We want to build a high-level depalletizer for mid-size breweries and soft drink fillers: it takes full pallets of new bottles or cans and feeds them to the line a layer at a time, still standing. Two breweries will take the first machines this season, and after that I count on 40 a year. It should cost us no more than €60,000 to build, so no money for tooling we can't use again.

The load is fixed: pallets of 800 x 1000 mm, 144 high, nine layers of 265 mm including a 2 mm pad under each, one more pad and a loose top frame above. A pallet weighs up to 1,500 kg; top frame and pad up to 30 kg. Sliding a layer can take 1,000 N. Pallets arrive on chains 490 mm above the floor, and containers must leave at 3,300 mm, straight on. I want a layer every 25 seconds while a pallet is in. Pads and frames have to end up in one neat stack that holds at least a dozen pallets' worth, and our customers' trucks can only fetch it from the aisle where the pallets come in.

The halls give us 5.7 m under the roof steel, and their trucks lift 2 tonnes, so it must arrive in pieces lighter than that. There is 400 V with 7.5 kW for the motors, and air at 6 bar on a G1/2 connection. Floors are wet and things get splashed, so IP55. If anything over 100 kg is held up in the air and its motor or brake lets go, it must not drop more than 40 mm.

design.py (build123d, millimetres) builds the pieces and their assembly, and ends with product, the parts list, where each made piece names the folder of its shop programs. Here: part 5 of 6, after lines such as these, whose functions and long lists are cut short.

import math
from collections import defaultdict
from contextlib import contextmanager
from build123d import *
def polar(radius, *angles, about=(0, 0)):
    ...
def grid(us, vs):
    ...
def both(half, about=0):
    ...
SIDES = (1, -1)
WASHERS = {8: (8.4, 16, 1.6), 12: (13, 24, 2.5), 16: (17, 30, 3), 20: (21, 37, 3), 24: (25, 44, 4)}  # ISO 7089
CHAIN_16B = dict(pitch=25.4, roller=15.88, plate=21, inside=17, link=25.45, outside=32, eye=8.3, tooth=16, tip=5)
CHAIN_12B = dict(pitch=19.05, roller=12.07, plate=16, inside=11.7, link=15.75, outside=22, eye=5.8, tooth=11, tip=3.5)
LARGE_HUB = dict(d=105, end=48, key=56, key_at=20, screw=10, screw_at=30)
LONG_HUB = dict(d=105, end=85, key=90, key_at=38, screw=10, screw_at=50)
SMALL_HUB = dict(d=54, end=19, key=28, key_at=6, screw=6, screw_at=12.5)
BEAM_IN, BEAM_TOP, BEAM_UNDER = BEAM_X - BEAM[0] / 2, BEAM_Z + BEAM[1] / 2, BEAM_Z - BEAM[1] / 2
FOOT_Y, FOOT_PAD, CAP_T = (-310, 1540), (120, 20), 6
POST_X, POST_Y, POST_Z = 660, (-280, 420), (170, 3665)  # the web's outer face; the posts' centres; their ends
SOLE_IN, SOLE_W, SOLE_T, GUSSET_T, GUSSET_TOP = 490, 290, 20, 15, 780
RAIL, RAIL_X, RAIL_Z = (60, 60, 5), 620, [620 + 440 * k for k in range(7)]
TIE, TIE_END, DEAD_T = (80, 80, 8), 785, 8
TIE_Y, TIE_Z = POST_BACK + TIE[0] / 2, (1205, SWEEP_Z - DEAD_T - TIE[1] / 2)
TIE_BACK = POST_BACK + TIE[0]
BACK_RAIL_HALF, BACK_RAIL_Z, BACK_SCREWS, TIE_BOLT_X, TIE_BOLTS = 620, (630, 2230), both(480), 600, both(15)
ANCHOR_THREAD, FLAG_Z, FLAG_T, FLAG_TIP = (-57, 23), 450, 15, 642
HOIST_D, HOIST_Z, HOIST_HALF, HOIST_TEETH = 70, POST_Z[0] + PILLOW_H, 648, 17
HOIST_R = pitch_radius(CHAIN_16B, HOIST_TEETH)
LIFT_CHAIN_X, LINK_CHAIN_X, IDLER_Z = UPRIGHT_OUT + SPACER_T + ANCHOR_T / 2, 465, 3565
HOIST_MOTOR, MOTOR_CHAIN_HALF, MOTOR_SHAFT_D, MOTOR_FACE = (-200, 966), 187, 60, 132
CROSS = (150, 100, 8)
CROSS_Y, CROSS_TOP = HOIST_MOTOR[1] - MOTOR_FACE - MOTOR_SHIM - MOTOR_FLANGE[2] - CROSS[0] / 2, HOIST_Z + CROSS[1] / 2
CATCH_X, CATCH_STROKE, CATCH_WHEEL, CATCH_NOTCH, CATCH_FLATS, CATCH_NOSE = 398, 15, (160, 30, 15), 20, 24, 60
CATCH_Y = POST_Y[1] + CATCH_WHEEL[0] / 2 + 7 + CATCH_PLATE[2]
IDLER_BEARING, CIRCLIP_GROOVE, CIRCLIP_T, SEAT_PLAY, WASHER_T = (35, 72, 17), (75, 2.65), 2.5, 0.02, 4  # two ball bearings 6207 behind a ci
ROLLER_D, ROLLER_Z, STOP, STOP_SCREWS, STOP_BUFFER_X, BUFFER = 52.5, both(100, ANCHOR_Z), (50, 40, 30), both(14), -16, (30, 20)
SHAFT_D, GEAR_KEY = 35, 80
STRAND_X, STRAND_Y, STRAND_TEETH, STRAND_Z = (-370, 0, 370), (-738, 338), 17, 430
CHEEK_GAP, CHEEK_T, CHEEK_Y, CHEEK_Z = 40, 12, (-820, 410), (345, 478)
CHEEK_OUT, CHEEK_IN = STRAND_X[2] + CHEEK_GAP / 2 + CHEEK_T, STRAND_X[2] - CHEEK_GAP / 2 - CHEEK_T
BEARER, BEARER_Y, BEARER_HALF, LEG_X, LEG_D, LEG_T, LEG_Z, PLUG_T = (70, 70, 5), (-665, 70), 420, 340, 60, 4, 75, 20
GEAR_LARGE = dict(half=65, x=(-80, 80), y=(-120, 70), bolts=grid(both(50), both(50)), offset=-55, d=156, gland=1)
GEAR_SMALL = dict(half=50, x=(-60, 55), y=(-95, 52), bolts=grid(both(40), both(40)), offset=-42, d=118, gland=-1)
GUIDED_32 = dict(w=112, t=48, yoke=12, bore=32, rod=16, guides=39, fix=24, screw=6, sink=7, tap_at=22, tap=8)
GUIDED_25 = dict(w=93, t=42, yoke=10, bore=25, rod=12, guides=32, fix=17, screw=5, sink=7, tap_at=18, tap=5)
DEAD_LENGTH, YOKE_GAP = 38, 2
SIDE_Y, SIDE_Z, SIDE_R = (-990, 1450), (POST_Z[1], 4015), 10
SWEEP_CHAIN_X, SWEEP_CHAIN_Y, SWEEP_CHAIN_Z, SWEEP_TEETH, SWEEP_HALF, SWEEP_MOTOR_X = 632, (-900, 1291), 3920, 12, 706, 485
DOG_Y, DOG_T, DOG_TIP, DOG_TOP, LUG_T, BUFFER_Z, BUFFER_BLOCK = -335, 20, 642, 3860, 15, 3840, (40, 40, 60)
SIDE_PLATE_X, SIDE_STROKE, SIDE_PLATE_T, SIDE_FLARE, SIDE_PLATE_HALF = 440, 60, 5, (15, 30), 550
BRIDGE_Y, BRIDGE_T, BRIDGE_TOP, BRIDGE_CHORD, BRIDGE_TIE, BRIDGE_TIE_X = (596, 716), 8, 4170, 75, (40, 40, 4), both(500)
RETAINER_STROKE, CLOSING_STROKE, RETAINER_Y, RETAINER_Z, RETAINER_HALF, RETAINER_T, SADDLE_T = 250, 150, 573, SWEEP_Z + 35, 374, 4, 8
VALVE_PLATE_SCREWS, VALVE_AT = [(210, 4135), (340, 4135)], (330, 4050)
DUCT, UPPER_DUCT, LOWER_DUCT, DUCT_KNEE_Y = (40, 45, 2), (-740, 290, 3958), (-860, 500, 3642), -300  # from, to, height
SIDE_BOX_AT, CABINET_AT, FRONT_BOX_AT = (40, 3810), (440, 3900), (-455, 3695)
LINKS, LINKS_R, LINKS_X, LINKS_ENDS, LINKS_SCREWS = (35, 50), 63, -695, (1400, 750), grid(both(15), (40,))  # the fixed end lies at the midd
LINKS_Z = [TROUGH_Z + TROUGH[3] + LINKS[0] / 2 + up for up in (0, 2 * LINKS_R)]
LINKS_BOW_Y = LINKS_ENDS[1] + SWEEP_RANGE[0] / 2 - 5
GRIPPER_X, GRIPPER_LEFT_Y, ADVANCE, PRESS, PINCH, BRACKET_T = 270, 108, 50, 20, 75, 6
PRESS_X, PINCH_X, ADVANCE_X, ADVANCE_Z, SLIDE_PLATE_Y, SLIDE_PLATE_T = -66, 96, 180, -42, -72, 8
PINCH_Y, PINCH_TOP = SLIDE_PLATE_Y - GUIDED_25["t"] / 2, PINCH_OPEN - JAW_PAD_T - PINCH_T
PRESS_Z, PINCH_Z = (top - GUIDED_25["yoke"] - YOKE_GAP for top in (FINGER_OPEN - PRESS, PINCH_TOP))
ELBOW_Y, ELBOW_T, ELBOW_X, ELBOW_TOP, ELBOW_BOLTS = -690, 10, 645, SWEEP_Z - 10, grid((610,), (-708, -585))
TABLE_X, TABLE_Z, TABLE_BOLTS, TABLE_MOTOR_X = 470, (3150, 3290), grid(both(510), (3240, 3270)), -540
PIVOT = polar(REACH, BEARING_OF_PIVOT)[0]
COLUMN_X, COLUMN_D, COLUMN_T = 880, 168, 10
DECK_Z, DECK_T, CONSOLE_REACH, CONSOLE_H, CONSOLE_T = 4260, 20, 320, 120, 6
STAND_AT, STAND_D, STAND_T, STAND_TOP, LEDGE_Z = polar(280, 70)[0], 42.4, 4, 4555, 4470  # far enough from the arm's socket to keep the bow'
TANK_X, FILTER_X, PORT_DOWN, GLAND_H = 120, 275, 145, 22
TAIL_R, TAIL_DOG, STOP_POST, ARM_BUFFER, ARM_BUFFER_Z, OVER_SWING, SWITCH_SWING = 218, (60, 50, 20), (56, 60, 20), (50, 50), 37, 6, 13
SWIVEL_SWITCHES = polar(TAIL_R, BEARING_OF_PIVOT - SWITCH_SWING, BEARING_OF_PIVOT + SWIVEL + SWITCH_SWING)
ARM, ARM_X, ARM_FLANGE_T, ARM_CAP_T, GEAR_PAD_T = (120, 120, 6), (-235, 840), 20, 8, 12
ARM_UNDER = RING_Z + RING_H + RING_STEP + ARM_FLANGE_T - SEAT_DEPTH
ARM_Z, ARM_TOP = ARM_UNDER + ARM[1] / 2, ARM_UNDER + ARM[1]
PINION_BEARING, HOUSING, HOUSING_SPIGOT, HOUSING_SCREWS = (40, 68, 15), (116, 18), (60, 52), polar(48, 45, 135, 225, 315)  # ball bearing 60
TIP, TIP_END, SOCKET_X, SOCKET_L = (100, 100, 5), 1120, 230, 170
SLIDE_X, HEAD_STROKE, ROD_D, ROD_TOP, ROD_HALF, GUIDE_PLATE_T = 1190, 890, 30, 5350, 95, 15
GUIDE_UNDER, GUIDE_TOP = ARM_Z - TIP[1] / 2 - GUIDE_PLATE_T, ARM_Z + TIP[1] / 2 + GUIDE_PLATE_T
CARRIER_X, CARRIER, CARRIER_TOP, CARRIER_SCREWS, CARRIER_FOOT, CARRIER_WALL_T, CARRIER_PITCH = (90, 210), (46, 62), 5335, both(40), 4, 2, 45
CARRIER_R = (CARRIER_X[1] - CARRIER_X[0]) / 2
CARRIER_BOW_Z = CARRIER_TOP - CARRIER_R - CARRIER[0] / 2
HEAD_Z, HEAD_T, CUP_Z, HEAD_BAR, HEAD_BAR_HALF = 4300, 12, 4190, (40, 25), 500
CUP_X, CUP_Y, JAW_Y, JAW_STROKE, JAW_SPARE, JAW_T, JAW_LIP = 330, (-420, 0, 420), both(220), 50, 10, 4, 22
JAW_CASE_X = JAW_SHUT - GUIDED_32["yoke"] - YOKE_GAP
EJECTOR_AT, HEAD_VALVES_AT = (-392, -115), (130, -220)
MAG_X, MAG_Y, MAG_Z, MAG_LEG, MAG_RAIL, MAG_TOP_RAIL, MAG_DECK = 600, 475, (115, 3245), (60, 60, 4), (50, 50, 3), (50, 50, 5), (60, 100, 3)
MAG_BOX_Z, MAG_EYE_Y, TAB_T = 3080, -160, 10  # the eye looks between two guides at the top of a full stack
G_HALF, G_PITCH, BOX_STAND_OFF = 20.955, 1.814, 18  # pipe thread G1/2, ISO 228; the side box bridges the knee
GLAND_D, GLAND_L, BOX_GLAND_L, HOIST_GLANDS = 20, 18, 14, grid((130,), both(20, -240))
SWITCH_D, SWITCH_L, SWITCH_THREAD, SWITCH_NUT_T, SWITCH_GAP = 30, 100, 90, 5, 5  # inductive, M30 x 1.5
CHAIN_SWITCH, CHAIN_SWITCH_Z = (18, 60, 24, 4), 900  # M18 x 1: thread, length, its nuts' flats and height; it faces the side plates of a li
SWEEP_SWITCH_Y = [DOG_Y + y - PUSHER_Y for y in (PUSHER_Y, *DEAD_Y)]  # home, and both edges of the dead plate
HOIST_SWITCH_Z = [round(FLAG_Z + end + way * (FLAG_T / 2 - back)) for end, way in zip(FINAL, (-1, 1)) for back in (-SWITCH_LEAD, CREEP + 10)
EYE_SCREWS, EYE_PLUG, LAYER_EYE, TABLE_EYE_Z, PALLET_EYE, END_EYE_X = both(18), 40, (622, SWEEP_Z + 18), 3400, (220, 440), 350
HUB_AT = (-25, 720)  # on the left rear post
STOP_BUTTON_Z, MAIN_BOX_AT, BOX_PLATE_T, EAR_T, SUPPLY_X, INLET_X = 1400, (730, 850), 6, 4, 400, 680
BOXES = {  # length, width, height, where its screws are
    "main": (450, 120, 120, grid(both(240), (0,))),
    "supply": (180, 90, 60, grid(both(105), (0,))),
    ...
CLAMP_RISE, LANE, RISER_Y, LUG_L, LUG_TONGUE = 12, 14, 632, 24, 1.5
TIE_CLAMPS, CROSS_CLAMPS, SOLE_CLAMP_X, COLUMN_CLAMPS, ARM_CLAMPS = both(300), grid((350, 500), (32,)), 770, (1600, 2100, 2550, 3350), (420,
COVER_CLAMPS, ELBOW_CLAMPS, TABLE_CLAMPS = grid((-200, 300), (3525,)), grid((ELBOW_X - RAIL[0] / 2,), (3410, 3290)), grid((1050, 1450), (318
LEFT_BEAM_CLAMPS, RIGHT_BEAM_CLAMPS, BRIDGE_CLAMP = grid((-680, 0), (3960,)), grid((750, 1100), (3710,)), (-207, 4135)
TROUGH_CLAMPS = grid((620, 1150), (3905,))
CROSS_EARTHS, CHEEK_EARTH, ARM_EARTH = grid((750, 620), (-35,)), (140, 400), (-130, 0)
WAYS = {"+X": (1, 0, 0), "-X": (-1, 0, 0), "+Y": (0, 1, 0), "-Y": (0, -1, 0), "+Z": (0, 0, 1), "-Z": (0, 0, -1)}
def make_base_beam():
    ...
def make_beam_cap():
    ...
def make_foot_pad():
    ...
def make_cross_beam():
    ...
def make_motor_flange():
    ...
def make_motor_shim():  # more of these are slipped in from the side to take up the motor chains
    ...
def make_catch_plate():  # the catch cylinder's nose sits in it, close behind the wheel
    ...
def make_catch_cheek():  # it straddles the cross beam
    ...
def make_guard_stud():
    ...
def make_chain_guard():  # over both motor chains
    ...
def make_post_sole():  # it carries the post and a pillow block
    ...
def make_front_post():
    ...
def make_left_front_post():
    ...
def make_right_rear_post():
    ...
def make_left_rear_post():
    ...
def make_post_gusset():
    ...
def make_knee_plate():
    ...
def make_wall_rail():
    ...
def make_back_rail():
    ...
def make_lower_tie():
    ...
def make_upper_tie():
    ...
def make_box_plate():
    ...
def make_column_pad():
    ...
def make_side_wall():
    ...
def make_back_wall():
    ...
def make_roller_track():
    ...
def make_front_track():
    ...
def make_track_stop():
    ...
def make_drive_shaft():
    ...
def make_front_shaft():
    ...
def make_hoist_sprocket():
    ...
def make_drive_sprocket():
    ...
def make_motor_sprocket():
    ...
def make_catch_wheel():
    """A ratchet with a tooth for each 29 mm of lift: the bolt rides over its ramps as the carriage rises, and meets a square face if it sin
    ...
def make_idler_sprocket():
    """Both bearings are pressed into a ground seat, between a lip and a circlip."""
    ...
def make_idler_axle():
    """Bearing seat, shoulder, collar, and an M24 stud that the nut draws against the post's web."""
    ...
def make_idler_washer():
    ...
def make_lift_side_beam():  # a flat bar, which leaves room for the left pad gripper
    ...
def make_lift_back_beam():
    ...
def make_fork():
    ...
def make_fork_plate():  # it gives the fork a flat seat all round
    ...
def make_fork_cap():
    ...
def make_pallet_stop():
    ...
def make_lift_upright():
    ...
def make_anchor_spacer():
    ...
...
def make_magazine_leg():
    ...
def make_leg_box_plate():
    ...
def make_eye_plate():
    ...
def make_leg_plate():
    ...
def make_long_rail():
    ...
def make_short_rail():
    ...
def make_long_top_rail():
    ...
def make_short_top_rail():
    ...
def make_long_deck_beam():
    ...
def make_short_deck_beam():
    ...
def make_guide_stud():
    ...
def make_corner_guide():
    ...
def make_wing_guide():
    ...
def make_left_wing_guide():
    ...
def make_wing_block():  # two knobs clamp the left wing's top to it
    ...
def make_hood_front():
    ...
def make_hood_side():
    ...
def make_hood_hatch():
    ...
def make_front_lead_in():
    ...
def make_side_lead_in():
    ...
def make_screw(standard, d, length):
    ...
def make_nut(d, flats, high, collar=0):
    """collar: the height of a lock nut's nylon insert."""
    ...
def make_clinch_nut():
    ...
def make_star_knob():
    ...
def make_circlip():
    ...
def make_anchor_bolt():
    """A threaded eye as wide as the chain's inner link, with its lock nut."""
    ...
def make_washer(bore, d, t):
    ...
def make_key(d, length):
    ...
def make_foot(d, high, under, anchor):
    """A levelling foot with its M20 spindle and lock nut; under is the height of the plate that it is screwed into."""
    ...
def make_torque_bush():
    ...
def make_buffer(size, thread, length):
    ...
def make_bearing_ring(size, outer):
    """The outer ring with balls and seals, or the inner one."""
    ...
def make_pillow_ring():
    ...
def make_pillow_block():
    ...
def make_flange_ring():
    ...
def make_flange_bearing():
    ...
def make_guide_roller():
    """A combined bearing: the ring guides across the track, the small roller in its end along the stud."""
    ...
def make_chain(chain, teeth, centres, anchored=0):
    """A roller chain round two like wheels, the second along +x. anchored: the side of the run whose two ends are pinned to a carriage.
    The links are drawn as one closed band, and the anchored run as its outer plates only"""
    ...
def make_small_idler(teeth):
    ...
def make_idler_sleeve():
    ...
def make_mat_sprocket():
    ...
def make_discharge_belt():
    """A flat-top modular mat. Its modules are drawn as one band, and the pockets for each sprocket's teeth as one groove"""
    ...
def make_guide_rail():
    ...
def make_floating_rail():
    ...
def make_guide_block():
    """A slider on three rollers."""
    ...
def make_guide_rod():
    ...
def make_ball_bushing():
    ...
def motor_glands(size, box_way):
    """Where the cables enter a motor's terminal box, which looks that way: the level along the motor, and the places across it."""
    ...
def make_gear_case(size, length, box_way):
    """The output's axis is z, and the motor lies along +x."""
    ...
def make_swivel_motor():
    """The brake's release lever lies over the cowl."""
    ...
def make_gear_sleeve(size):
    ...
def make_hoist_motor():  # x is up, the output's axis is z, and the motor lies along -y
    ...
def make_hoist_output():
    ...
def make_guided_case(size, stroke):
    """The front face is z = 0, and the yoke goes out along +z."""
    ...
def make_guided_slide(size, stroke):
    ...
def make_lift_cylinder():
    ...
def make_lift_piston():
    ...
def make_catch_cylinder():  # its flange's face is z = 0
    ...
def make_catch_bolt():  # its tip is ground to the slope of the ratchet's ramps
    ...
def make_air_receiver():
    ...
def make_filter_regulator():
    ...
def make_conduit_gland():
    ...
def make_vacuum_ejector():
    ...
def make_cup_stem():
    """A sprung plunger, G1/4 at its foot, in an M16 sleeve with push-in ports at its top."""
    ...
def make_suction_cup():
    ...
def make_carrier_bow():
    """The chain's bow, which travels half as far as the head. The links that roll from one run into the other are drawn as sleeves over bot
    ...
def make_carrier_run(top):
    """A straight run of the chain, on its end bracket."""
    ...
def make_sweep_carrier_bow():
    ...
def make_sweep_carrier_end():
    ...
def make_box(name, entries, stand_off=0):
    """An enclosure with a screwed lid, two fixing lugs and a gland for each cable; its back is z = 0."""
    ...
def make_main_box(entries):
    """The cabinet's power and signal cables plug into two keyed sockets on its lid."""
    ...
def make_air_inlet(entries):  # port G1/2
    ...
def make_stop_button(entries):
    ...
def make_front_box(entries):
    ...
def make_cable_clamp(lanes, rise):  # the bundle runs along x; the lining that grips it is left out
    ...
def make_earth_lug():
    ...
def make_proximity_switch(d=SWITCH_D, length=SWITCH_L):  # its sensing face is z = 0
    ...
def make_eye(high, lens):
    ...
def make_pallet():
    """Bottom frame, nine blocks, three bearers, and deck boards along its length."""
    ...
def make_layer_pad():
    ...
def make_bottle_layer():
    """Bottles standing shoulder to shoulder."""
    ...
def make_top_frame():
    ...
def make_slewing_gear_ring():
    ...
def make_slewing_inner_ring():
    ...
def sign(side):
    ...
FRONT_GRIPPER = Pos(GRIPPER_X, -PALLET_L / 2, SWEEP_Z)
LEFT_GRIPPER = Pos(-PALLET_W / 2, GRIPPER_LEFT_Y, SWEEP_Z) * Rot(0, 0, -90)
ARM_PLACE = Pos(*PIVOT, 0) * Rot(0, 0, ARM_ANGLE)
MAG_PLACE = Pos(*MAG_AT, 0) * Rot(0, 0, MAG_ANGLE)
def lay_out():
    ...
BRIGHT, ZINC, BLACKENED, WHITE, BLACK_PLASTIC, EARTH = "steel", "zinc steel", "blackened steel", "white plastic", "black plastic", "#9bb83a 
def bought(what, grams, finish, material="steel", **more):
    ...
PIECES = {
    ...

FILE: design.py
    "Pallet eye": bought("diffuse photo sensor 24 V with background suppression", 50, BLACK_PLASTIC, "PC"),
    "Reflector": bought("reflector 50 x 40", 17, WHITE, "acrylic"),
    "Key 20x12x56": bought("parallel key DIN 6885 A 20x12x56", 97, BRIGHT),
    "Key 20x12x90": bought("parallel key DIN 6885 A 20x12x90", 161, BRIGHT),
    "Key 10x8x28": bought("parallel key DIN 6885 A 10x8x28", 16, BRIGHT),
    "Key 10x8x80": bought("parallel key DIN 6885 A 10x8x80", 49, BRIGHT),
    "Nut M8": {"bought": "ISO4032 M8"},
    "Nut M12": {"bought": "ISO4032 M12"},
    "Nut M16": {"bought": "ISO4032 M16"},
    "Lock nut M8": {"bought": "ISO7040 M8"},
    "Lock nut M12": {"bought": "ISO7040 M12"},
    "Lock nut M20": {"bought": "ISO7040 M20"},
    "Lock nut M24": {"bought": "ISO7040 M24"},
    "Washer M8": {"bought": "ISO7089 M8"},
    "Washer M12": {"bought": "ISO7089 M12"},
    "Washer M20": {"bought": "ISO7089 M20"},
    "Washer M24": {"bought": "ISO7089 M24"},
    "Pallet": bought("wooden pallet 800 x 1000", 22000, "pine", "pine", prop=True),
    "Layer pad": bought("layer pad 800 x 1000", 1000, "#3a3432 plastic", "PP", prop=True),
    "Bottle layer": bought("layer of 63 brown glass bottles", 56000, "#6b5250 paint", "glass", prop=True),
    "Top frame": bought("top frame 820 x 1020", 4000, "#6f8462 plastic", "HDPE", prop=True),
}


def hinge(name, on, moves, at, axis=(1, 0, 0), **more):
    return {"name": name, "type": "hinge", "on": on, "moves": moves, "at": at, "axis": axis, **more}


def slide(name, on, moves, at, axis, travel, **more):
    return {"name": name, "type": "slide", "on": on, "moves": moves, "at": at, "axis": axis, "range": travel, **more}


def chained(follows, drive, wheel, driver, chain):
    return {"follows": follows, "drive": drive, "between": [wheel, driver], "belt": chain}


def drive(joint, fixed, moving, rated, peak, speed, brake=False):
    return {"joint": joint, "by": [fixed, moving], "rated": rated, "peak": peak, "speed": speed, "brake": brake}


def cable(d, *runs, finish="grey plastic"):
    """Each run is a body and its points; at each point the cable heads from the point before to the point after, or the way that is named."""
    points = [(body, Vector(p[:3]), p[3:]) for body, *ps in runs for p in ps]
    ways = [Vector(WAYS[way[0]] if isinstance(way[0], str) else way[0]) if way else (points[min(k + 1, len(points) - 1)][1] - points[max(k - 1, 0)][1]).normalized() for k, (_, _, way) in enumerate(points)]
    return {"d": d, "finish": finish, "through": [[body, tuple(p), tuple(way)] for (body, p, _), way in zip(points, ways)]}


def placed(place, x, y, z, way=None):
    """A point, and the way that a cable heads there, given in that place's own axes."""
    at = (place * Pos(x, y, z)).position
    return (*at, (place * Pos(x, y, z) * Pos(WAYS[way])).position - at) if way else tuple(at)


def on_arm(*point):
    return placed(ARM_PLACE, *point)


def on_magazine(*point):
    return placed(MAG_PLACE, *point)

def wiring(places):
    """Cables and hoses. Only the black bows on the swivel and the head lie in the open."""
    stand, cabinet, tail = Vector(*PIVOT) + Vector(*STAND_AT), CABINET_AT[1] - 55, ARM_UNDER - TAIL_DOG[1] - SWITCH_GAP - SWITCH_L
    side_box, duct, front_box = SIDE_BOX_AT[0] + BOXES["side"][0] / 2, LOWER_DUCT[2], FRONT_BOX_AT[1] - BOXES["front"][1] / 2
    inlet, on_cross = (CROSS_Y + CROSS[0] / 2 + 17, HOIST_Z + BOXES["valve"][1] / 2), CROSS_TOP + CLAMP_RISE
    hoist_switch, socket = (-FLAG_TIP - SWITCH_GAP - SWITCH_L, POST_Y[1] - round(HOIST_R)), (ARM[0] + STAND_D) / 2

    def main(end, u, v):
        """Leaving the top or the bottom of the main box."""
        return MAIN_BOX_AT[0] + u, TIE_BACK + BOX_PLATE_T + v, MAIN_BOX_AT[1] + end * BOXES["main"][0] / 2, sign(end) + "Z"

    def main_side(y, z):
        return MAIN_BOX_AT[0] - BOXES["main"][1] / 2, y, z, "-X"

    def hub(y, z, way):
        return -POST_X - 30, POST_Y[1] - HUB_AT[0] + y, HUB_AT[1] + z, way

    def gland(motor, size, box_way, k=0):
        wall, glands = motor_glands(size, box_way)
        return placed(places[motor][0], wall + GLAND_L * size["gland"], *glands[k], sign(-size["gland"]) + "X")

    def lug(k, way):
        return placed(places["Earth lug"][k], LUG_L, 0, 3.5, way)

    def eye(piece, k):
        return placed(places[piece][k], 0, -EYE_PLUG, 9, "+Y")

    def chain_switch(k):
        return placed(places["Chain switch"][k], 0, 0, -CHAIN_SWITCH[1], "+Z")

    def port(piece, k, side, size, back=25, way=-1):
        """On the flank of a guided cylinder; way is -1 for a hose that arrives there."""
        return placed(places[piece + " cylinder"][k], side * size["w"] / 2, 0, -back, sign(way * side) + "X")

    def column(k, to):
        """Up the back of the column, in lane k of its clamps."""
        return [(COLUMN_X + LANE * (k - 4.5), RISER_Y, z, "+Z") for z in (COLUMN_CLAMPS[0] - 60, to)]

    def riser(k, to):
        return [main(1, *(grid((-44, -20, 20, 44), (25, 55)) + [(44, 85)])[min(k, 8)]), *column(k, to)]

    def under(tie_z, k, to, way=-1):
        """To the left under a tie, or on top of it, in lane k of its clamps."""
        return [(x, TIE_Y + LANE * k, tie_z + way * (TIE[1] / 2 + CLAMP_RISE), "-X") for x in (480, to)]

    def along_cross(k, to=320):
        return [(x, CROSS_Y + CROSS_CLAMPS[0][1] + LANE * k, on_cross, "-X") for x in (540, to)]

    def along_arm(k):
        return [on_arm(x, -ARM[0] / 2 - CLAMP_RISE, ARM_Z + LANE * k, "+X") for x in (ARM_CLAMPS[0] - 60, ARM_CLAMPS[1] + 120)]

    def along_cover(k, to):
        return [(x, SIDE_Y[0] + CLAMP_RISE, COVER_CLAMPS[0][1] + LANE * k, sign(to[1]) + "X") for x in to]

    def loop(u=0, v=0):
        """The free bow from the stand pipe to the socket on the arm; u and v are a cable's place in it."""
        a, b, up = stand + (0, 0, STAND_TOP), Vector(on_arm(SOCKET_X, socket, STAND_TOP)), Vector(WAYS["+Z"])
        way, r = (b - a).normalized(), (b - a).length / 2 + u
        bow = [(*((a + b) / 2 + up.cross(way) * v - way * r * c + up * r * s), up * c + way * s) for c, s in polar(1, 0, 55, 125, 180)]
        return bow[:2], bow[2:]

    def to_arm(d, k, *start):
        """Up the stand pipe, over the bow, down the socket and under the arm to its box."""
        rise, fall = loop(*polar(9, 90 * k)[0])
        off = 12 * k - 18
        return cable(d, ("frame", *start, (*rise[0][:2], DECK_Z - 60, "+Z"), *rise),
                     ("arm", *fall, (*fall[1][:2], STAND_TOP - SOCKET_L, "-Z"), on_arm(300 + off, 45, 4325), on_arm(315 + off, -50, 4325, "-Y"), on_arm(280 + off, -130, 4370),
                      on_arm(120 + 2 * off, -180, 4500), on_arm(2.3 * off, -50, 4570, "+Y")))

    def to_head(d, k, off):
        """Along the arm and through the cable chain."""
        near, far = (SLIDE_X + at for at in CARRIER_X)
        foot = GUIDE_UNDER + GUIDE_PLATE_T + 26 + 16 * k
        return cable(d, ("arm", on_arm(30 * k, -50, 4500, "-Y"), on_arm(110 + 20 * k, -105, 4440 + LANE * k), *along_arm(k),
                         on_arm(1190, -160 - off, foot, "+X"), on_arm(near, -55, foot, "+Y"), on_arm(near, -off, foot + 55, "+Z")),
                     ("head carrier", on_arm(near, -off, CARRIER_BOW_Z, "+Z"), on_arm((near + far) / 2, -off, CARRIER_BOW_Z + CARRIER_R, "+X"), on_arm(far, -off, CARRIER_BOW_Z, "-Z")),
                     ("head", on_arm(far, -off, HEAD_Z + 80 - 16 * k, "-Z"), on_arm(far, 50, HEAD_Z + 36 - 16 * k, "+Y"), (-130, -255 + 30 * k, HEAD_Z + 20, "+X"), valves(-1, -20 + 40 * k, 22, "+X")))

    def valves(side, y, z, way):
        return HEAD_VALVES_AT[0] + side * BOXES["head"][0] / 2, HEAD_VALVES_AT[1] + y, HEAD_Z + z, way

    def cage(x, end):
        return VALVE_AT[0] + x, BRIDGE_Y[0] - CAP_T - 25, VALVE_AT[1] + end * BOXES["cage"][1] / 2, sign(end) + "Z"

    sole, floor, hub_end = POST_Z[0] - SOLE_T - CLAMP_RISE, 135, BOXES["hub"][0] / 2
    base = [
        *(cable(d, ("frame", main(-1, u, 85), (675 + u, 755 + LANE * k, 430), *along_cross(k), (110 + 40 * k, 1060, 370, "+Y"),
                    placed(places["Hoist motor"][0], *at, 65 + GLAND_L, "-Z"))) for d, k, u, at in zip((14, 8), (1, 0), (-20, -44), HOIST_GLANDS)),
        *(cable(10, ("frame", main(-1, u, 85), (690 + u, 810, 470), (560, 850, 420 - u, "-X"), (SUPPLY_X + 10 + u, 850, HOIST_Z + BOXES["supply"][1] / 2, "-Z"))) for u in (20, 44)),
        cable(5, ("frame", main(-1, 44, 55), (740, 770, 450), (INLET_X, *inlet, "-Z"))),
        cable(8, ("frame", (INLET_X - 30, *inlet, "+Z"), (615, 795, 345), *along_cross(-1, 480), (410, 680, 350), (CATCH_X, CATCH_Y + 57, HOIST_Z + 32, "-Z"))),
        cable(10, ("frame", main(-1, 20, 25), (728, 640, 420, "-Z"), (735, 645, 230, "-Z"), (SOLE_CLAMP_X, 550, sole, "-Y"), (SOLE_CLAMP_X, -420, sole, "-Y"), (775, -520, 280, "+Z"),
                   (715, -455, 465, "-X"), gland("Conveyor motor", GEAR_LARGE, "+Y"))),
        cable(5, ("frame", main(-1, -20, 25), (700, 625, 260, "-Z"), (560, 620, floor, "-X"), (425, 480, floor, "-Y"), (370, 280, floor), (CHEEK_IN - 9, PALLET_EYE[0], 250, "+Z"), eye("Pallet eye", 0))),
        cable(5, ("frame", main(-1, -44, 25), (600, 640, 560, "-X"), (400, 655, 575), eye("Pallet eye", 1))),
        cable(8, ("frame", main_side(640, 700), *under(BACK_RAIL_Z[0], 0, -600, 1), hub(30, -30, "-Y"))),
        *(cable(5, ("frame", hub(15 - 30 * k, -hub_end, "-Z"), (-795, 395 - 15 * k, z + 40), (*hoist_switch, z, "+X"))) for k, z in enumerate(HOIST_SWITCH_Z[:2])),
        cable(5, ("frame", main_side(640, 960), (635, 590, 945), (675, 520, 925, "-Y"), (675, 320, 910, "-Y"), (715, -175, CHAIN_SWITCH_Z, "-Y"), chain_switch(0)), finish="black rubber"),
        cable(5, ("frame", main_side(650, CHAIN_SWITCH_Z), (630, 610, 890, "-Y"), (675, 570, 890, "+X"), (715, 530, 890, "-Y"), chain_switch(1))),
        cable(5, ("frame", hub(-30, 50, "-Y"), (-675, 300, 830), (-715, -175, CHAIN_SWITCH_Z, "-Y"), chain_switch(2)), finish="black rubber"),
        cable(5, ("frame", hub(15, hub_end, "+Z"), (-715, 480, 865, "+Z"), chain_switch(3))),
        cable(8, ("frame", main_side(666, 1030), (590, 605, 1110), *under(TIE_Z[0], 0, -POST_X), (-710, 525, 1250), (-690, POST_Y[1] + 77, STOP_BUTTON_Z - 40, "+Z"))),
    ]
    earths = [
        cable(5, ("frame", main(-1, 20, 55), (765, 735, 480), (750, 790, 350, "-Z"), lug(0, "-X")), finish=EARTH),
        cable(5, ("frame", lug(1, "+X"), (600, 635, 250), (540, 605, floor, "-X"), (435, 480, floor, "-Y"), (425, 240, floor, "-Y"), (410, CHEEK_EARTH[0], 280, "+Z"), lug(2, "-X")), finish=EARTH),
        cable(5, ("arm", on_arm(-65, -30, 4560, "-X"), on_arm(-125, -75, 4515), lug(3, "-X")), finish=EARTH),
    ]
    upper, table, tank, regulator = TIE_Z[1], (-TABLE_X - CHEEK_T - CLAMP_RISE, TABLE_CLAMPS[0][1]), PIVOT[0] + TANK_X, PIVOT[0] + FILTER_X
    risers = [
        cable(10, ("frame", *riser(0, 3000), (750, 605, 3160), *under(upper, 1, -480), (-570, 640, 3170, "+Y"), (table[0], 900, table[1], "+Y"), (table[0], 1490, table[1], "+Y"),
                   (-570, 1590, 3295), gland("Table motor", GEAR_LARGE, "+Y"))),
        cable(8, ("frame", *riser(1, 3020), (760, 600, 3180), *under(upper, 0, -POST_X), (-745, 540, 3330, "+Z"), (-745, 475, cabinet, "+Z"))),
        *(cable(d, ("frame", *riser(2 + k, 3380), (760, 610, 3590 + 2 * off), (694, LOWER_DUCT[1], duct + off, "-Y"), (694, LOWER_DUCT[0], duct + off, "-Y"), (640, -915, 3570 + off),
                    (460, -845 + 2 * off, 3515, "-X"), (390, -845 + 2 * off, 3590, "+Z"), gland("Sweep motor", GEAR_LARGE, "+Z", 1 - k))) for k, d, off in ((0, 12, -8), (1, 7, 8))),
        cable(10, ("frame", *riser(4, 3520), (770, 600, 3700), (698, side_box, 3750, "-Y"))),
        *(to_arm(d, k, *riser(5 + k, 3600)) for k, d in enumerate((12, 8, 8))),  # motor and brake; encoder; 24 V and bus
        to_arm(10, 3, (tank, PIVOT[1] + 52, 4040, "+Y")),
        cable(45, *zip(("frame", "frame", "arm", "arm"), sum(loop(), [])), finish="black rubber"),
        cable(8, ("frame", *riser(9, 2600), (1020, 520, 2740), on_magazine(-700, 600, 2820), on_magazine(-700, MAG_Y + 30, MAG_BOX_Z - 130, "+Z"))),
        cable(5, ("frame", on_magazine(-700, MAG_Y - 30, MAG_BOX_Z - 130, "-Z"), on_magazine(-645, 330, 2880, "-Y"), on_magazine(-690, MAG_EYE_Y + 70, 2900), eye("Pallet eye", 2))),
        cable(5, ("frame", on_magazine(-740, MAG_Y, MAG_BOX_Z - 130, "-Z"), on_magazine(-640, MAG_Y, 2700, "-Z"), on_magazine(-640, MAG_Y, 2200, "-Z"), on_magazine(-640, 300, 2060, "-Y"),
                  on_magazine(-690, MAG_EYE_Y + 70, 2060), eye("Pallet eye", 3))),
        cable(12, ("frame", (INLET_X + 32, *inlet, "+Z"), (830, 740, 600), *column(8, 3560), (1120, 660, 3800), (1246, 620, 4050), (regulator, PIVOT[1] + 18, DECK_Z - PORT_DOWN, "-Y"))),
        cable(12, ("frame", (regulator, PIVOT[1] - 18, DECK_Z - PORT_DOWN, "-Y"), (1170, 425, 4110, "-X"), (tank, PIVOT[1] - 52, 4110, "+Y"))),
        cable(10, ("frame", (tank, PIVOT[1] + 52, 3990, "+Y"), (950, 665, 3700, "-Z"), (900, 665, 3290, "-Z"), (760, 590, 3195), *under(upper, -1, -POST_X),
                   (-775, 530, 3330, "+Z"), (-775, 475, cabinet, "+Z"))),
        cable(6, ("frame", (708, side_box, 3905, "+Y"), (780, 630, 3950), (1000, 650, 4000, "+X"), (1175, 590, 4080), (regulator - 32, PIVOT[1], 4105, "+X"))),  # dump valve and pressure switch
        cable(5, ("frame", (708, side_box, 3785, "+Y"), (780, 640, 3910), (1000, 665, 3980, "+X"), (PIVOT[0] + SWIVEL_SWITCHES[0][0], PIVOT[1] + SWIVEL_SWITCHES[0][1], tail, "+Z"))),
        cable(5, ("frame", (708, side_box, 3845, "+Y"), (PIVOT[0] + SWIVEL_SWITCHES[1][0], PIVOT[1] + SWIVEL_SWITCHES[1][1], tail, "+Z"))),
    ]
    (fall_x, fall_z), (_, run_z), elbow = *ELBOW_CLAMPS, ELBOW_Y + ELBOW_T + RAIL[1] + CLAMP_RISE
    left, right, slot = -POST_X - CLAMP_RISE, POST_X + CLAMP_RISE, BRIDGE_TOP - BRIDGE_CHORD / 2
    front_lane, rear_lane = ((y + BRIDGE_T + CLAMP_RISE, BRIDGE_CLAMP[1]) for y in BRIDGE_Y)
    fixed_end, moving_end = ((LINKS_X, y, z, way) for y, z, way in zip(LINKS_ENDS, LINKS_Z, ("-Y", "+Y")))
    bow = [(LINKS_X, LINKS_BOW_Y, LINKS_Z[0], "-Y"), (LINKS_X, LINKS_BOW_Y - LINKS_R, sum(LINKS_Z) / 2, "+Z"), (LINKS_X, LINKS_BOW_Y, LINKS_Z[1], "+Y")]

    def tongues(k, at):
        """One valve shuts both tongues: their hose goes on from one cylinder to the other."""
        back = PINCH_Y - GUIDED_25["t"] / 2
        return cable(8, (f"gripper {k + 1}", placed(at, PINCH_X - 38, back, PINCH_Z - 10, "-Y"), placed(at, 15, back - 42, PINCH_Z + 12), placed(at, PRESS_X + 38, back, PRESS_Z - 30, "+Y")))

    sweep = [
        cable(10, ("frame", (692, side_box, 3880, "+Y"), (684, 400, 3920, "+Z"), (684, UPPER_DUCT[1], UPPER_DUCT[2], "-Y"), (684, UPPER_DUCT[0], UPPER_DUCT[2], "-Y"), (700, -810, 3800),
                   (722, -820, 3640, "-Z"), (620, -940, 3520), *along_cover(-1, (420, -330)), (FRONT_BOX_AT[0] + 20, -950, front_box, "+Z")), finish="black rubber"),
        cable(8, ("frame", (-690, CABINET_AT[0] - 50, 3960, "-Y"), *((left, y + off, z, "-Y") for (y, z), off in zip(LEFT_BEAM_CLAMPS[::-1], (150, -30))), (-690, -800, 3850, "-Z"),
                  (-700, -830, 3650, "-Z"), (-600, -920, 3545), (FRONT_BOX_AT[0] - 20, -950, front_box, "+Z"))),
        *(cable(8, ("frame", (FRONT_BOX_AT[0] + 55, -960, front_box + 30 + 25 * k, "+X"), *along_cover(k, (-240, 540)), (653, -760, 3490 + LANE * k, "+Y"),
                    (653, -625, 3490 + LANE * k, "+Y"), (fall_x + LANE * k, elbow, fall_z + 15, "-Z"), (fall_x + LANE * k, elbow, run_z - 20, "-Z")), end)
          for k, end in ((0, ("frame", (540, -600, 3150, "-X"), port("Advance", 1, 1, GUIDED_32))),
                         (1, ("gripper 2", (540, -570, 3100, "-X"), port("Pinch", 1, -1, GUIDED_25, 90))))),
        cable(8, ("frame", (-715, 405, cabinet, "-Z"), (-700, 250, 3480), (-680, 20, 3360), (-580, -50, 3365, "+X"), port("Advance", 0, -1, GUIDED_32))),
        cable(8, ("frame", (-715, 455, cabinet, "-Z"), (-720, 260, 3420), (-660, 190, 3345), (-585, 200, 3330, "+X")), ("gripper 1", (-520, 280, 3290), port("Press", 0, 1, GUIDED_25))),
        tongues(0, LEFT_GRIPPER),
        tongues(1, FRONT_GRIPPER),
        *(cable(5, ("frame", (-775, 405 + 23 * k, cabinet, "-Z"), (-800, (440 + at) / 2, 3760), (-800, at - math.copysign(50, at), 3820),
                    (-DOG_TIP - SWITCH_GAP - SWITCH_L, at, BUFFER_Z, "+X")))
          for k, at in enumerate(SWEEP_SWITCH_Y)),
        *(cable(5, ("frame", (-745, 405 + 23 * k, cabinet, "-Z"), (-800 - 10 * k, 360, z + 120, "-Z"), (*hoist_switch, z, "+X"))) for k, z in enumerate(HOIST_SWITCH_Z[2:])),
        cable(5, ("frame", (-715, 430, cabinet, "-Z"), (-715, 330, 3380, "-Z"), eye("Layer eye", 1))),
        cable(5, ("frame", (718, 250, 3690, "-Z"), (722, 305, 3380, "-Z"), eye("Layer eye", 0))),
        cable(5, ("frame", (698, side_box, 3715, "+Y"), *((right, y + off, z, "+Y") for (y, z), off in zip(RIGHT_BEAM_CLAMPS, (-50, 40))), (676, 1240, 3580, "-Z"),
                  placed(places["Photo eye"][0], -EYE_PLUG, 0, 9, "+X"))),
        # The straight runs of the sweep's cable chain are drawn as round strands
        cable(LINKS[0] - 8, ("frame", fixed_end), ("sweep carrier", bow[0]), finish=BLACK_PLASTIC),
        cable(LINKS[0] - 8, ("sweep carrier", bow[2]), ("sweep carriage", moving_end), finish=BLACK_PLASTIC),
        cable(14, ("frame", (-690, CABINET_AT[0] + 50, 3905, "+Y"), *((left, y, z, "+Y") for y, z in TROUGH_CLAMPS), (-690, 1470, 3880, "+Y"), (LINKS_X, 1470, LINKS_Z[0], "-Y"), fixed_end),
              ("sweep carrier", *bow),
              ("sweep carriage", moving_end, (-620, 870, 4110, "+X"), (-300, *rear_lane, "+X"), (-150, *rear_lane, "+X"), (60, 800, slot, "+X"),
               (150, BRIDGE_Y[1] + BRIDGE_T, slot, "-Y"), (150, BRIDGE_Y[0], slot, "-Y"), (230, 530, 4150, "+X"), (*cage(-20, 1)[:3], "-Z"))),
        cable(8, ("sweep carriage", cage(-50, -1), (200, 570, 3945, "-X"), port("Retainer", 0, 1, GUIDED_32, 70))),
        cable(8, ("sweep carriage", cage(-15, -1), (300, 650, 3850)), ("retainer", port("Closing", 0, -1, GUIDED_32, 110))),
        cable(8, ("sweep carriage", cage(50, -1), (480, 520, 3800), (500, 490, 3540, "-Z"), port("Side", 1, 1, GUIDED_25, 50))),
        cable(8, ("sweep carriage", cage(-55, 1), (200, 555, 4125, "-X"), (115, BRIDGE_Y[0], slot, "+Y"), (40, 640, slot, "-X"), (-150, *front_lane, "-X"), (-300, *front_lane, "-X"),
                  (-440, 640, 4000, "-Z"), (-480, 530, 3750), (-500, 490, 3540, "-Z"), port("Side", 2, -1, GUIDED_25, 50))),
        *(cable(8, ("sweep carriage", port("Side", k, 1, GUIDED_25, 50, 1), port("Side", k + 1, -1, GUIDED_25, 50))) for k in (0, 2)),
    ]
    stem, jaws, block = HEAD_Z + HEAD_BAR[1] + 9, HEAD_Z - HEAD_T - GUIDED_32["t"] / 2, HEAD_VALVES_AT[1] + BOXES["head"][1] / 2
    arm = [
        *(cable(d, ("arm", on_arm(65, -30, 4510 + 35 * k, "+X"), on_arm(150, -118, 4511 + 32 * k), gland("Swivel motor", GEAR_SMALL, "-Y", k))) for k, d in enumerate((12, 7))),
        cable(8, ("arm", on_arm(-30, -50, 4500, "-Y"), on_arm(90, -105, 4425), *along_arm(-1), on_arm(1040, -85, 4500), on_arm(SLIDE_X - 34, 18, 4520, "+X"))),
        to_head(10, 0, -8),
        to_head(8, 1, 8),
        *(cable(8, ("head", (x, block, HEAD_Z + 35, "+Y"), (x, -125, HEAD_Z - 5, "-Z"), (190 * side, at * 0.8, jaws - 6), (side * (JAW_CASE_X - JAW_STROKE - DEAD_LENGTH), at, jaws, sign(side) + "X")))
          for x, (side, at) in zip((170, 145, 90, 118), grid(SIDES, JAW_Y))),
        *(cable(8, ("head", valves(-1, 20 - 40 * k, 56, "-X"), (-200, -240 - 20 * k, 4360, "-X"), (-350, -225 - 20 * k, 4350 + 40 * k), (EJECTOR_AT[0], EJECTOR_AT[1] - 34, 4345 + 55 * k, "+Y")))
          for k in (0, 1)),  # drive air, and blow-off
        cable(16, ("head", (*EJECTOR_AT, HEAD_Z + 188, "+Z"), (-CUP_X, 0, HEAD_Z + 188, "-Z"), (-CUP_X, 0, stem + 5, "-Z")), finish="black rubber"),
        cable(6, ("head", (8 - CUP_X, 0, stem, "+X"), (-150, 200, 4306, "+X"), (200, 200, 4306, "+X"), (CUP_X - 8, 0, stem, "+X"))),
        *(cable(6, ("head", (at, 8 * end, stem, sign(end) + "Y"), (at, (CUP_Y[2] - 8) * end, stem, sign(end) + "Y"))) for at, end in grid(both(CUP_X), SIDES)),
    ]
    return base + earths + risers + sweep + arm


def fit_glands(boxes, cables):
    """Where a cable ends on a box, the box gets a gland, and the cable ends in its mouth."""
    glands = defaultdict(list)
    for run, (piece, (place, name)), (k, out) in ((run, box, end) for run in cables for box in boxes.items() for end in ((0, 1), (-1, -1))):
        end, back, (length, width, high, _) = run["through"][k], Plane(place), BOXES[name]
        point, way = Vector(end[1]), Vector(end[2]) * out
        at = back.to_local_coords(point)
        if max(abs(at.X) - length / 2, abs(at.Y) - width / 2, abs(at.Z - high / 2) - high / 2) < 0.5:
            glands[piece].append((Plane(at, z_dir=back.to_local_coords(point + way) - at), run["d"]))
            end[1] = tuple(point + way * BOX_GLAND_L)
    return glands


if __name__ == "__main__":
    layout = lay_out()
    cables = wiring(layout.places)
    glands = fit_glands(layout.boxes, cables)

    def copies(name, piece):
        return [place * piece for place in layout.places[name]]

    assembly = Compound(children=[
        *copies("Cross beam", make_cross_beam()),  # Cross beam
        *copies("Motor flange", make_motor_flange()),  # Motor flange
        *copies("Catch cheek", make_catch_cheek()),  # Catch cheek
        *copies("Catch plate", make_catch_plate()),  # Catch plate
        *copies("Guard stud", make_guard_stud()),  # Guard stud
        *copies("Base beam", make_base_beam()),  # Base beam
        *copies("Beam cap", make_beam_cap()),  # Beam cap
        *copies("Foot pad", make_foot_pad()),  # Foot pad
        *copies("Post sole", make_post_sole()),  # Post sole
        *copies("Front post", make_front_post()),  # Front post
        *copies("Left front post", make_left_front_post()),  # Left front post
        *copies("Knee plate", make_knee_plate()),  # Knee plate
        *copies("Right rear post", make_right_rear_post()),  # Right rear post
        *copies("Wall rail", make_wall_rail()),  # Wall rail
        *copies("Post gusset", make_post_gusset()),  # Post gusset
        *copies("Column pad", make_column_pad()),  # Column pad
        *copies("Left rear post", make_left_rear_post()),  # Left rear post
        *copies("Machine foot", make_foot(190, 32, BEAM_UNDER - FOOT_PAD[1], 16)),  # Machine foot
        *copies("Hoist motor", make_hoist_motor()),  # Hoist motor
        *copies("Hoist motor output", make_hoist_output()),  # Hoist motor output
        *copies("Motor sprocket", make_motor_sprocket()),  # Motor sprocket
        *copies("Motor shim", make_motor_shim()),  # Motor shim
        *copies("Drive sprocket", make_drive_sprocket()),  # Drive sprocket
        *copies("Catch cylinder", make_catch_cylinder()),  # Catch cylinder
        *copies("Catch bolt", make_catch_bolt()),  # Catch bolt
        *copies("Drive shaft", make_drive_shaft()),  # Drive shaft
        *copies("Key 20x12x56", make_key(HOIST_D, LARGE_HUB["key"])),  # Key 20x12x56
        *copies("Hoist sprocket", make_hoist_sprocket()),  # Hoist sprocket
        *copies("Key 20x12x90", make_key(HOIST_D, LONG_HUB["key"])),  # Key 20x12x90
        *copies("Catch wheel", make_catch_wheel()),  # Catch wheel
        *copies("Pillow block", make_pillow_block()),  # Pillow block
        *copies("Pillow block ring", make_pillow_ring()),  # Pillow block ring
        *copies("Washer M20", make_washer(*WASHERS[20])),  # Washer M20
        *copies("Front shaft", make_front_shaft()),  # Front shaft
        *copies("Motor chain", make_chain(CHAIN_16B, HOIST_TEETH, HOIST_MOTOR[1] - POST_Y[1])),  # Motor chain
        *copies("Link chain", make_chain(CHAIN_16B, HOIST_TEETH, POST_Y[1] - POST_Y[0])),  # Link chain
        *copies("Chain guard", make_chain_guard()),  # Chain guard
        *copies("Cable clamp", make_cable_clamp(3, CLAMP_RISE)),  # Cable clamp
        *copies("Earth lug", make_earth_lug()),  # Earth lug
        *copies("Roller track", make_roller_track()),  # Roller track
        *copies("Front track", make_front_track()),  # Front track
        *copies("Chain switch", make_proximity_switch(*CHAIN_SWITCH[:2])),  # Chain switch
        *copies("Chain switch nut", make_nut(CHAIN_SWITCH[0], *CHAIN_SWITCH[2:])),  # Chain switch nut
        *copies("Track stop", make_track_stop()),  # Track stop
        *copies("Front bearer", make_front_bearer()),  # Front bearer
        *copies("Bearer lug", make_bearer_lug()),  # Bearer lug
        *copies("Rear bearer", make_rear_bearer()),  # Rear bearer
        *copies("Conveyor cheek", make_conveyor_cheek()),  # Conveyor cheek
        *copies("Strip carrier", make_strip_carrier()),  # Strip carrier
        *copies("Motor plate", make_motor_plate()),  # Motor plate
        *copies("Torque lug", make_torque_lug()),  # Torque lug
        *copies("Torque bush", make_torque_bush()),  # Torque bush
        *copies("Pallet guide", make_pallet_guide()),  # Pallet guide
        *copies("Guide spacer", make_guide_spacer()),  # Guide spacer
        *copies("Conveyor leg", make_conveyor_leg()),  # Conveyor leg
        *copies("Leg plug", make_leg_plug()),  # Leg plug
        *copies("Conveyor foot", make_foot(85, 22, LEG_Z - PLUG_T, 10)),  # Conveyor foot
        *copies("Wear strip", make_wear_strip()),  # Wear strip
        *copies("Idler sleeve", make_idler_sleeve()),  # Idler sleeve
        *copies("Conveyor idler", make_small_idler(STRAND_TEETH)),  # Conveyor idler
        *copies("Nut M16", make_nut(16, 24, 14.8)),  # Nut M16
        *copies("Conveyor shaft", make_conveyor_shaft()),  # Conveyor shaft
        *copies("Key 10x8x28", make_key(SHAFT_D, SMALL_HUB["key"])),  # Key 10x8x28
        *copies("Conveyor sprocket", make_conveyor_sprocket()),  # Conveyor sprocket
        *copies("Flange bearing", make_flange_bearing()),  # Flange bearing
        *copies("Flange bearing ring", make_flange_ring()),  # Flange bearing ring
        *copies("Key 10x8x80", make_key(SHAFT_D, GEAR_KEY)),  # Key 10x8x80
        *copies("Washer M12", make_washer(*WASHERS[12])),  # Washer M12
        *copies("Conveyor motor", make_gear_case(GEAR_LARGE, 220, "+Y")),  # Conveyor motor
        *copies("Conveyor motor output", make_gear_sleeve(GEAR_LARGE)),  # Conveyor motor output
        *copies("Washer M8", make_washer(*WASHERS[8])),  # Washer M8
        *copies("Lock nut M8", make_nut(8, 13, 6.8, 2.4)),  # Lock nut M8
        *copies("Conveyor chain", make_chain(CHAIN_12B, STRAND_TEETH, STRAND_Y[1] - STRAND_Y[0])),  # Conveyor chain
        *copies("Pallet eye", make_eye(18, "aside")),  # Pallet eye
        *copies("Switch nut", make_nut(SWITCH_D, 36, SWITCH_NUT_T)),  # Switch nut
        *copies("Proximity switch", make_proximity_switch()),  # Proximity switch
        *copies("Lift back beam", make_lift_back_beam()),  # Lift back beam
        *copies("Fork plate", make_fork_plate()),  # Fork plate
        *copies("Fork", make_fork()),  # Fork
        *copies("Fork cap", make_fork_cap()),  # Fork cap
        *copies("Pallet stop", make_pallet_stop()),  # Pallet stop
        *copies("Lift side beam", make_lift_side_beam()),  # Lift side beam
        *copies("Lift upright", make_lift_upright()),  # Lift upright
        *copies("Switch flag", make_switch_flag()),  # Switch flag
        *copies("Guide roller", make_guide_roller()),  # Guide roller
        *copies("Anchor spacer", make_anchor_spacer()),  # Anchor spacer
        *copies("Chain anchor", make_chain_anchor()),  # Chain anchor
        *copies("Anchor bolt", make_anchor_bolt()),  # Anchor bolt
        *copies("Nut M12", make_nut(12, 18, 10.8)),  # Nut M12
        *copies("Idler sprocket", make_idler_sprocket()),  # Idler sprocket
        *copies("Bearing outer ring", make_bearing_ring(IDLER_BEARING, outer=True)),  # Bearing outer ring
        *copies("Bearing inner ring", make_bearing_ring(IDLER_BEARING, outer=False)),  # Bearing inner ring
        *copies("Circlip", make_circlip()),  # Circlip
        *copies("Idler axle", make_idler_axle()),  # Idler axle
        *copies("Idler washer", make_idler_washer()),  # Idler washer
        *copies("Lock nut M20", make_nut(20, 30, 18, 6)),  # Lock nut M20
        *copies("Lock nut M24", make_nut(24, 36, 21.5, 7.2)),  # Lock nut M24
        *copies("Washer M24", make_washer(*WASHERS[24])),  # Washer M24
        *copies("Lift chain", make_chain(CHAIN_16B, HOIST_TEETH, IDLER_Z - HOIST_Z, anchored=1)),  # Lift chain
        *copies("Stop button", make_stop_button(glands["Stop button"])),  # Stop button
        *copies("Sensor hub", make_box("hub", glands["Sensor hub"])),  # Sensor hub
        *copies("Back rail", make_back_rail()),  # Back rail
        *copies("Lower tie", make_lower_tie()),  # Lower tie
        *copies("Box plate", make_box_plate()),  # Box plate
        *copies("Upper tie", make_upper_tie()),  # Upper tie
        *copies("Back wall", make_back_wall()),  # Back wall
        *copies("Side wall", make_side_wall()),  # Side wall
        *copies("Main terminal box", make_main_box(glands["Main terminal box"])),  # Main terminal box
        *copies("Power supply", make_box("supply", glands["Power supply"])),  # Power supply
        *copies("Air inlet block", make_air_inlet(glands["Air inlet block"])),  # Air inlet block
        *copies("Photo eye", make_eye(18, "ahead")),  # Photo eye
        *copies("Reflector", make_eye(8, None)),  # Reflector
        *copies("Layer eye", make_eye(18, "aside")),  # Layer eye
        *copies("Gripper bracket", make_gripper_bracket()),  # Gripper bracket
        *copies("Advance cylinder", make_guided_case(GUIDED_32, ADVANCE)),  # Advance cylinder
        *copies("Advance yoke", make_guided_slide(GUIDED_32, ADVANCE)),  # Advance yoke
        *copies("Gripper slide", make_gripper_slide()),  # Gripper slide
        *copies("Press cylinder", make_guided_case(GUIDED_25, PRESS)),  # Press cylinder
        *copies("Press yoke", make_guided_slide(GUIDED_25, PRESS)),  # Press yoke
        *copies("Gripper finger", make_gripper_finger()),  # Gripper finger
        *copies("Pinch cylinder", make_guided_case(GUIDED_25, PINCH)),  # Pinch cylinder
        *copies("Pinch yoke", make_guided_slide(GUIDED_25, PINCH)),  # Pinch yoke
        *copies("Pinch jaw", make_pinch_jaw()),  # Pinch jaw
        *copies("Pinch pad", make_pinch_pad()),  # Pinch pad
        *copies("Right side beam", make_right_side_beam()),  # Right side beam
        *copies("Guide rail", make_guide_rail()),  # Guide rail
        *copies("Floating rail", make_floating_rail()),  # Floating rail
        *copies("Carrier trough", make_carrier_trough()),  # Carrier trough
        *copies("Left side beam", make_left_side_beam()),  # Left side beam
        *copies("Gripper elbow", make_gripper_elbow()),  # Gripper elbow
        *copies("Elbow post", make_elbow_post()),  # Elbow post

        *copies("Elbow arm", make_elbow_arm()),  # Elbow arm
        *copies("Elbow foot", make_elbow_foot()),  # Elbow foot
        *copies("Gripper plate", make_gripper_plate()),  # Gripper plate
        *copies("Table front", make_table_front()),  # Table front
        *copies("Table cheek", make_table_cheek()),  # Table cheek
        *copies("Bed tube", make_bed_tube()),  # Bed tube
        *copies("Mat strip", make_mat_strip()),  # Mat strip
        *copies("Mat sprocket", make_mat_sprocket()),  # Mat sprocket
        *copies("Table bearer", make_table_bearer()),  # Table bearer
        *copies("Table stay", make_table_stay()),  # Table stay
        *copies("Motor stub", make_motor_stub()),  # Motor stub
        *copies("Jack lug", make_jack_lug()),  # Jack lug
        *copies("Nose drum shaft", make_nose_drum_shaft()),  # Nose drum shaft
        *copies("Head drum shaft", make_head_drum_shaft()),  # Head drum shaft
        *copies("Lock nut M12", make_nut(12, 18, 10.8, 3.6)),  # Lock nut M12
        *copies("Nut M8", make_nut(8, 13, 6.8)),  # Nut M8
        *copies("Table motor", make_gear_case(GEAR_LARGE, 220, "+Y")),  # Table motor
        *copies("Table motor output", make_gear_sleeve(GEAR_LARGE)),  # Table motor output
        *copies("Discharge belt", make_discharge_belt()),  # Discharge belt
        *copies("Dead plate", make_dead_plate()),  # Dead plate
        *copies("Carriage beam", make_carriage_beam()),  # Carriage beam
        *copies("Carriage member", make_carriage_member()),  # Carriage member
        *copies("Chain dog", make_chain_dog()),  # Chain dog
        *copies("Chain lug", make_chain_lug()),  # Chain lug
        *copies("Bridge plate", make_bridge_plate()),  # Bridge plate
        *copies("Bridge tie", make_bridge_tie()),  # Bridge tie
        *copies("Carrier shelf", make_carrier_shelf()),  # Carrier shelf
        *copies("Pusher plate", make_pusher_plate()),  # Pusher plate
        *copies("Pusher rib", make_pusher_rib()),  # Pusher rib
        *copies("Pusher gusset", make_pusher_gusset()),  # Pusher gusset
        *copies("Pusher facing", make_pusher_facing()),  # Pusher facing
        *copies("Plate hanger", make_plate_hanger()),  # Plate hanger
        *copies("Side cylinder", make_guided_case(GUIDED_25, SIDE_STROKE)),  # Side cylinder
        *copies("Side yoke", make_guided_slide(GUIDED_25, SIDE_STROKE)),  # Side yoke
        *copies("Side plate", make_side_plate()),  # Side plate
        *copies("Retainer cylinder", make_guided_case(GUIDED_32, RETAINER_STROKE)),  # Retainer cylinder
        *copies("Retainer yoke", make_guided_slide(GUIDED_32, RETAINER_STROKE)),  # Retainer yoke
        *copies("Retainer saddle", make_retainer_saddle()),  # Retainer saddle
        *copies("Closing cylinder", make_guided_case(GUIDED_32, CLOSING_STROKE)),  # Closing cylinder
        *copies("Closing yoke", make_guided_slide(GUIDED_32, CLOSING_STROKE)),  # Closing yoke
        *copies("Retainer", make_retainer()),  # Retainer
        *copies("Valve plate", make_valve_plate()),  # Valve plate
        *copies("Retainer valve", make_box("cage", glands["Retainer valve"])),  # Retainer valve
        *copies("Block shim", make_block_shim()),  # Block shim
        *copies("Guide block", make_guide_block()),  # Guide block
        *copies("Sweep carrier bow", make_sweep_carrier_bow()),  # Sweep carrier bow
        *copies("Sweep carrier end", make_sweep_carrier_end()),  # Sweep carrier end
        *copies("Buffer block", make_buffer_block()),  # Buffer block
        *copies("Buffer", make_buffer(BUFFER, 8, 10)),  # Buffer
        *copies("Sweep idler", make_small_idler(SWEEP_TEETH)),  # Sweep idler
        *copies("Sweep shaft", make_sweep_shaft()),  # Sweep shaft
        *copies("Torque bracket", make_torque_bracket()),  # Torque bracket
        *copies("Sweep motor", make_gear_case(GEAR_LARGE, 300, "+Z")),  # Sweep motor
        *copies("Sweep motor output", make_gear_sleeve(GEAR_LARGE)),  # Sweep motor output
        *copies("Sweep sprocket", make_sweep_sprocket()),  # Sweep sprocket
        *copies("Sweep chain", make_chain(CHAIN_12B, SWEEP_TEETH, SWEEP_CHAIN_Y[1] - SWEEP_CHAIN_Y[0], anchored=-1)),  # Sweep chain
        *copies("End block", make_end_block()),  # End block
        *copies("Front cover", make_front_cover()),  # Front cover
        *copies("Front terminal box", make_front_box(glands["Front terminal box"])),  # Front terminal box
        *copies("Valve cabinet", make_box("valves", glands["Valve cabinet"])),  # Valve cabinet
        *copies("Side terminal box", make_box("side", glands["Side terminal box"], BOX_STAND_OFF)),  # Side terminal box
        *copies("Column foot", make_column_foot()),  # Column foot
        *copies("Column", make_column()),  # Column
        *copies("Column collar", make_column_collar()),  # Column collar
        *copies("Console deck", make_console_deck()),  # Console deck
        *copies("Stand pipe", make_stand_pipe()),  # Stand pipe
        *copies("Stand ledge", make_stand_ledge()),  # Stand ledge
        *copies("Stop post", make_stop_post()),  # Stop post
        *copies("Console cheek", make_console_cheek()),  # Console cheek
        *copies("Console end", make_console_end()),  # Console end
        *copies("Column clamp", make_cable_clamp(10, RISER_Y - PIVOT[1] - COLUMN_D / 2)),  # Column clamp
        *copies("Upper duct", make_upper_duct()),  # Upper duct
        *copies("Lower duct", make_lower_duct()),  # Lower duct
        *copies("Slewing gear ring", make_slewing_gear_ring()),  # Slewing gear ring
        *copies("Slewing inner ring", make_slewing_inner_ring()),  # Slewing inner ring
        *copies("Conduit gland", make_conduit_gland()),  # Conduit gland
        *copies("Air receiver", make_air_receiver()),  # Air receiver
        *copies("Filter regulator", make_filter_regulator()),  # Filter regulator
        *copies("Arm tube", make_arm_tube()),  # Arm tube
        *copies("Arm flange", make_arm_flange()),  # Arm flange
        *copies("Gear pad", make_gear_pad()),  # Gear pad
        *copies("Loop socket", make_loop_socket()),  # Loop socket
        *copies("Arm cap", make_arm_cap()),  # Arm cap
        *copies("Arm tip", make_arm_tip()),  # Arm tip
        *copies("Lower guide plate", make_lower_guide_plate()),  # Lower guide plate
        *copies("Upper guide plate", make_upper_guide_plate()),  # Upper guide plate
        *copies("Arm buffer", make_buffer(ARM_BUFFER, 10, 15)),  # Arm buffer
        *copies("Pinion shaft", make_pinion_shaft()),  # Pinion shaft
        *copies("Pinion housing", make_pinion_housing()),  # Pinion housing
        *copies("Pinion bearing", make_bearing_ring(PINION_BEARING, True)),  # Pinion bearing
        *copies("Pinion bearing ring", make_bearing_ring(PINION_BEARING, False)),  # Pinion bearing ring
        *copies("Tail dog", make_tail_dog()),  # Tail dog
        *copies("Swivel motor", make_swivel_motor()),  # Swivel motor
        *copies("Swivel motor output", make_gear_sleeve(GEAR_SMALL)),  # Swivel motor output
        *copies("Pinion washer", make_pinion_washer()),  # Pinion washer
        *copies("Arm terminal box", make_box("arm", glands["Arm terminal box"])),  # Arm terminal box
        *copies("Ball bushing", make_ball_bushing()),  # Ball bushing
        *copies("Lift cylinder", make_lift_cylinder()),  # Lift cylinder
        *copies("Lift piston", make_lift_piston()),  # Lift piston
        *copies("Guide rod", make_guide_rod()),  # Guide rod
        *copies("Head plate", make_head_plate()),  # Head plate
        *copies("Cup bar", make_cup_bar()),  # Cup bar
        *copies("Cup stem", make_cup_stem()),  # Cup stem
        *copies("Suction cup", make_suction_cup()),  # Suction cup
        *copies("Jaw cylinder", make_guided_case(GUIDED_32, JAW_STROKE)),  # Jaw cylinder
        *copies("Jaw yoke", make_guided_slide(GUIDED_32, JAW_STROKE)),  # Jaw yoke
        *copies("Frame jaw", make_frame_jaw()),  # Frame jaw
        *copies("Jaw pad", make_jaw_pad()),  # Jaw pad
        *copies("Vacuum ejector", make_vacuum_ejector()),  # Vacuum ejector
        *copies("Head valve block", make_box("head", glands["Head valve block"])),  # Head valve block
        *copies("Cable chain bow", make_carrier_bow()),  # Cable chain bow
        *copies("Cable chain foot", make_carrier_run(CARRIER_BOW_Z + 4 - HEAD_STROKE / 2 - GUIDE_UNDER - GUIDE_PLATE_T)),  # Cable chain foot
        *copies("Cable chain run", make_carrier_run(CARRIER_BOW_Z + 4 - HEAD_Z)),  # Cable chain run
        *copies("Magazine leg", make_magazine_leg()),  # Magazine leg
        *copies("Leg plate", make_leg_plate()),  # Leg plate
        *copies("Short rail", make_short_rail()),  # Short rail
        *copies("Guide stud", make_guide_stud()),  # Guide stud
        *copies("Short deck beam", make_short_deck_beam()),  # Short deck beam
        *copies("Short top rail", make_short_top_rail()),  # Short top rail
        *copies("Eye plate", make_eye_plate()),  # Eye plate
        *copies("Leg box plate", make_leg_box_plate()),  # Leg box plate
        *copies("Long deck beam", make_long_deck_beam()),  # Long deck beam
        *copies("Long rail", make_long_rail()),  # Long rail
        *copies("Long top rail", make_long_top_rail()),  # Long top rail
        *copies("Magazine foot", make_foot(150, 20, MAG_Z[0] - PLUG_T, 12)),  # Magazine foot
        *copies("Corner guide", make_corner_guide()),  # Corner guide
        *copies("Wing guide", make_wing_guide()),  # Wing guide
        *copies("Left wing guide", make_left_wing_guide()),  # Left wing guide
        *copies("Wing block", make_wing_block()),  # Wing block
        *copies("Star knob", make_star_knob()),  # Star knob
        *copies("Hood side", make_hood_side()),  # Hood side
        *copies("Clinch nut", make_clinch_nut()),  # Clinch nut
        *copies("Hood front", make_hood_front()),  # Hood front
        *copies("Hood hatch", make_hood_hatch()),  # Hood hatch
        *copies("Front lead-in", make_front_lead_in()),  # Front lead-in
        *copies("Side lead-in", make_side_lead_in()),  # Side lead-in
        *copies("Magazine terminal box", make_box("magazine", glands["Magazine terminal box"])),  # Magazine terminal box
        *copies("Pallet", make_pallet()),  # Pallet
        *copies("Layer pad", make_layer_pad()),  # Layer pad
        *copies("Bottle layer", make_bottle_layer()),  # Bottle layer
        *copies("Top frame", make_top_frame()),  # Top frame
        *copies("Button screw M5x10", make_screw("ISO7380", 5, 10)),  # Button screw M5x10
        *copies("Button screw M5x16", make_screw("ISO7380", 5, 16)),  # Button screw M5x16
        *copies("Button screw M6x10", make_screw("ISO7380", 6, 10)),  # Button screw M6x10
        *copies("Button screw M6x12", make_screw("ISO7380", 6, 12)),  # Button screw M6x12
        *copies("Button screw M6x16", make_screw("ISO7380", 6, 16)),  # Button screw M6x16
        *copies("Button screw M6x30", make_screw("ISO7380", 6, 30)),  # Button screw M6x30
        *copies("Button screw M8x14", make_screw("ISO7380", 8, 14)),  # Button screw M8x14
        *copies("Button screw M8x16", make_screw("ISO7380", 8, 16)),  # Button screw M8x16
        *copies("Button screw M8x20", make_screw("ISO7380", 8, 20)),  # Button screw M8x20
        *copies("Button screw M8x25", make_screw("ISO7380", 8, 25)),  # Button screw M8x25
        *copies("Button screw M10x25", make_screw("ISO7380", 10, 25)),  # Button screw M10x25
        *copies("Cap screw M5x16", make_screw("ISO4762", 5, 16)),  # Cap screw M5x16
        *copies("Cap screw M5x25", make_screw("ISO4762", 5, 25)),  # Cap screw M5x25
        *copies("Cap screw M5x40", make_screw("ISO4762", 5, 40)),  # Cap screw M5x40
        *copies("Cap screw M6x20", make_screw("ISO4762", 6, 20)),  # Cap screw M6x20
        *copies("Cap screw M6x35", make_screw("ISO4762", 6, 35)),  # Cap screw M6x35
        *copies("Cap screw M6x50", make_screw("ISO4762", 6, 50)),  # Cap screw M6x50
        *copies("Cap screw M8x16", make_screw("ISO4762", 8, 16)),  # Cap screw M8x16
        *copies("Cap screw M8x20", make_screw("ISO4762", 8, 20)),  # Cap screw M8x20
        *copies("Cap screw M8x30", make_screw("ISO4762", 8, 30)),  # Cap screw M8x30
        *copies("Cap screw M8x110", make_screw("ISO4762", 8, 110)),  # Cap screw M8x110
        *copies("Cap screw M8x140", make_screw("ISO4762", 8, 140)),  # Cap screw M8x140
        *copies("Cap screw M8x160", make_screw("ISO4762", 8, 160)),  # Cap screw M8x160
        *copies("Cap screw M10x30", make_screw("ISO4762", 10, 30)),  # Cap screw M10x30
        *copies("Cap screw M10x40", make_screw("ISO4762", 10, 40)),  # Cap screw M10x40
        *copies("Cap screw M12x35", make_screw("ISO4762", 12, 35)),  # Cap screw M12x35
        *copies("Cap screw M12x40", make_screw("ISO4762", 12, 40)),  # Cap screw M12x40
        *copies("Countersunk screw M5x12", make_screw("ISO10642", 5, 12)),  # Countersunk screw M5x12
        *copies("Countersunk screw M5x20", make_screw("ISO10642", 5, 20)),  # Countersunk screw M5x20
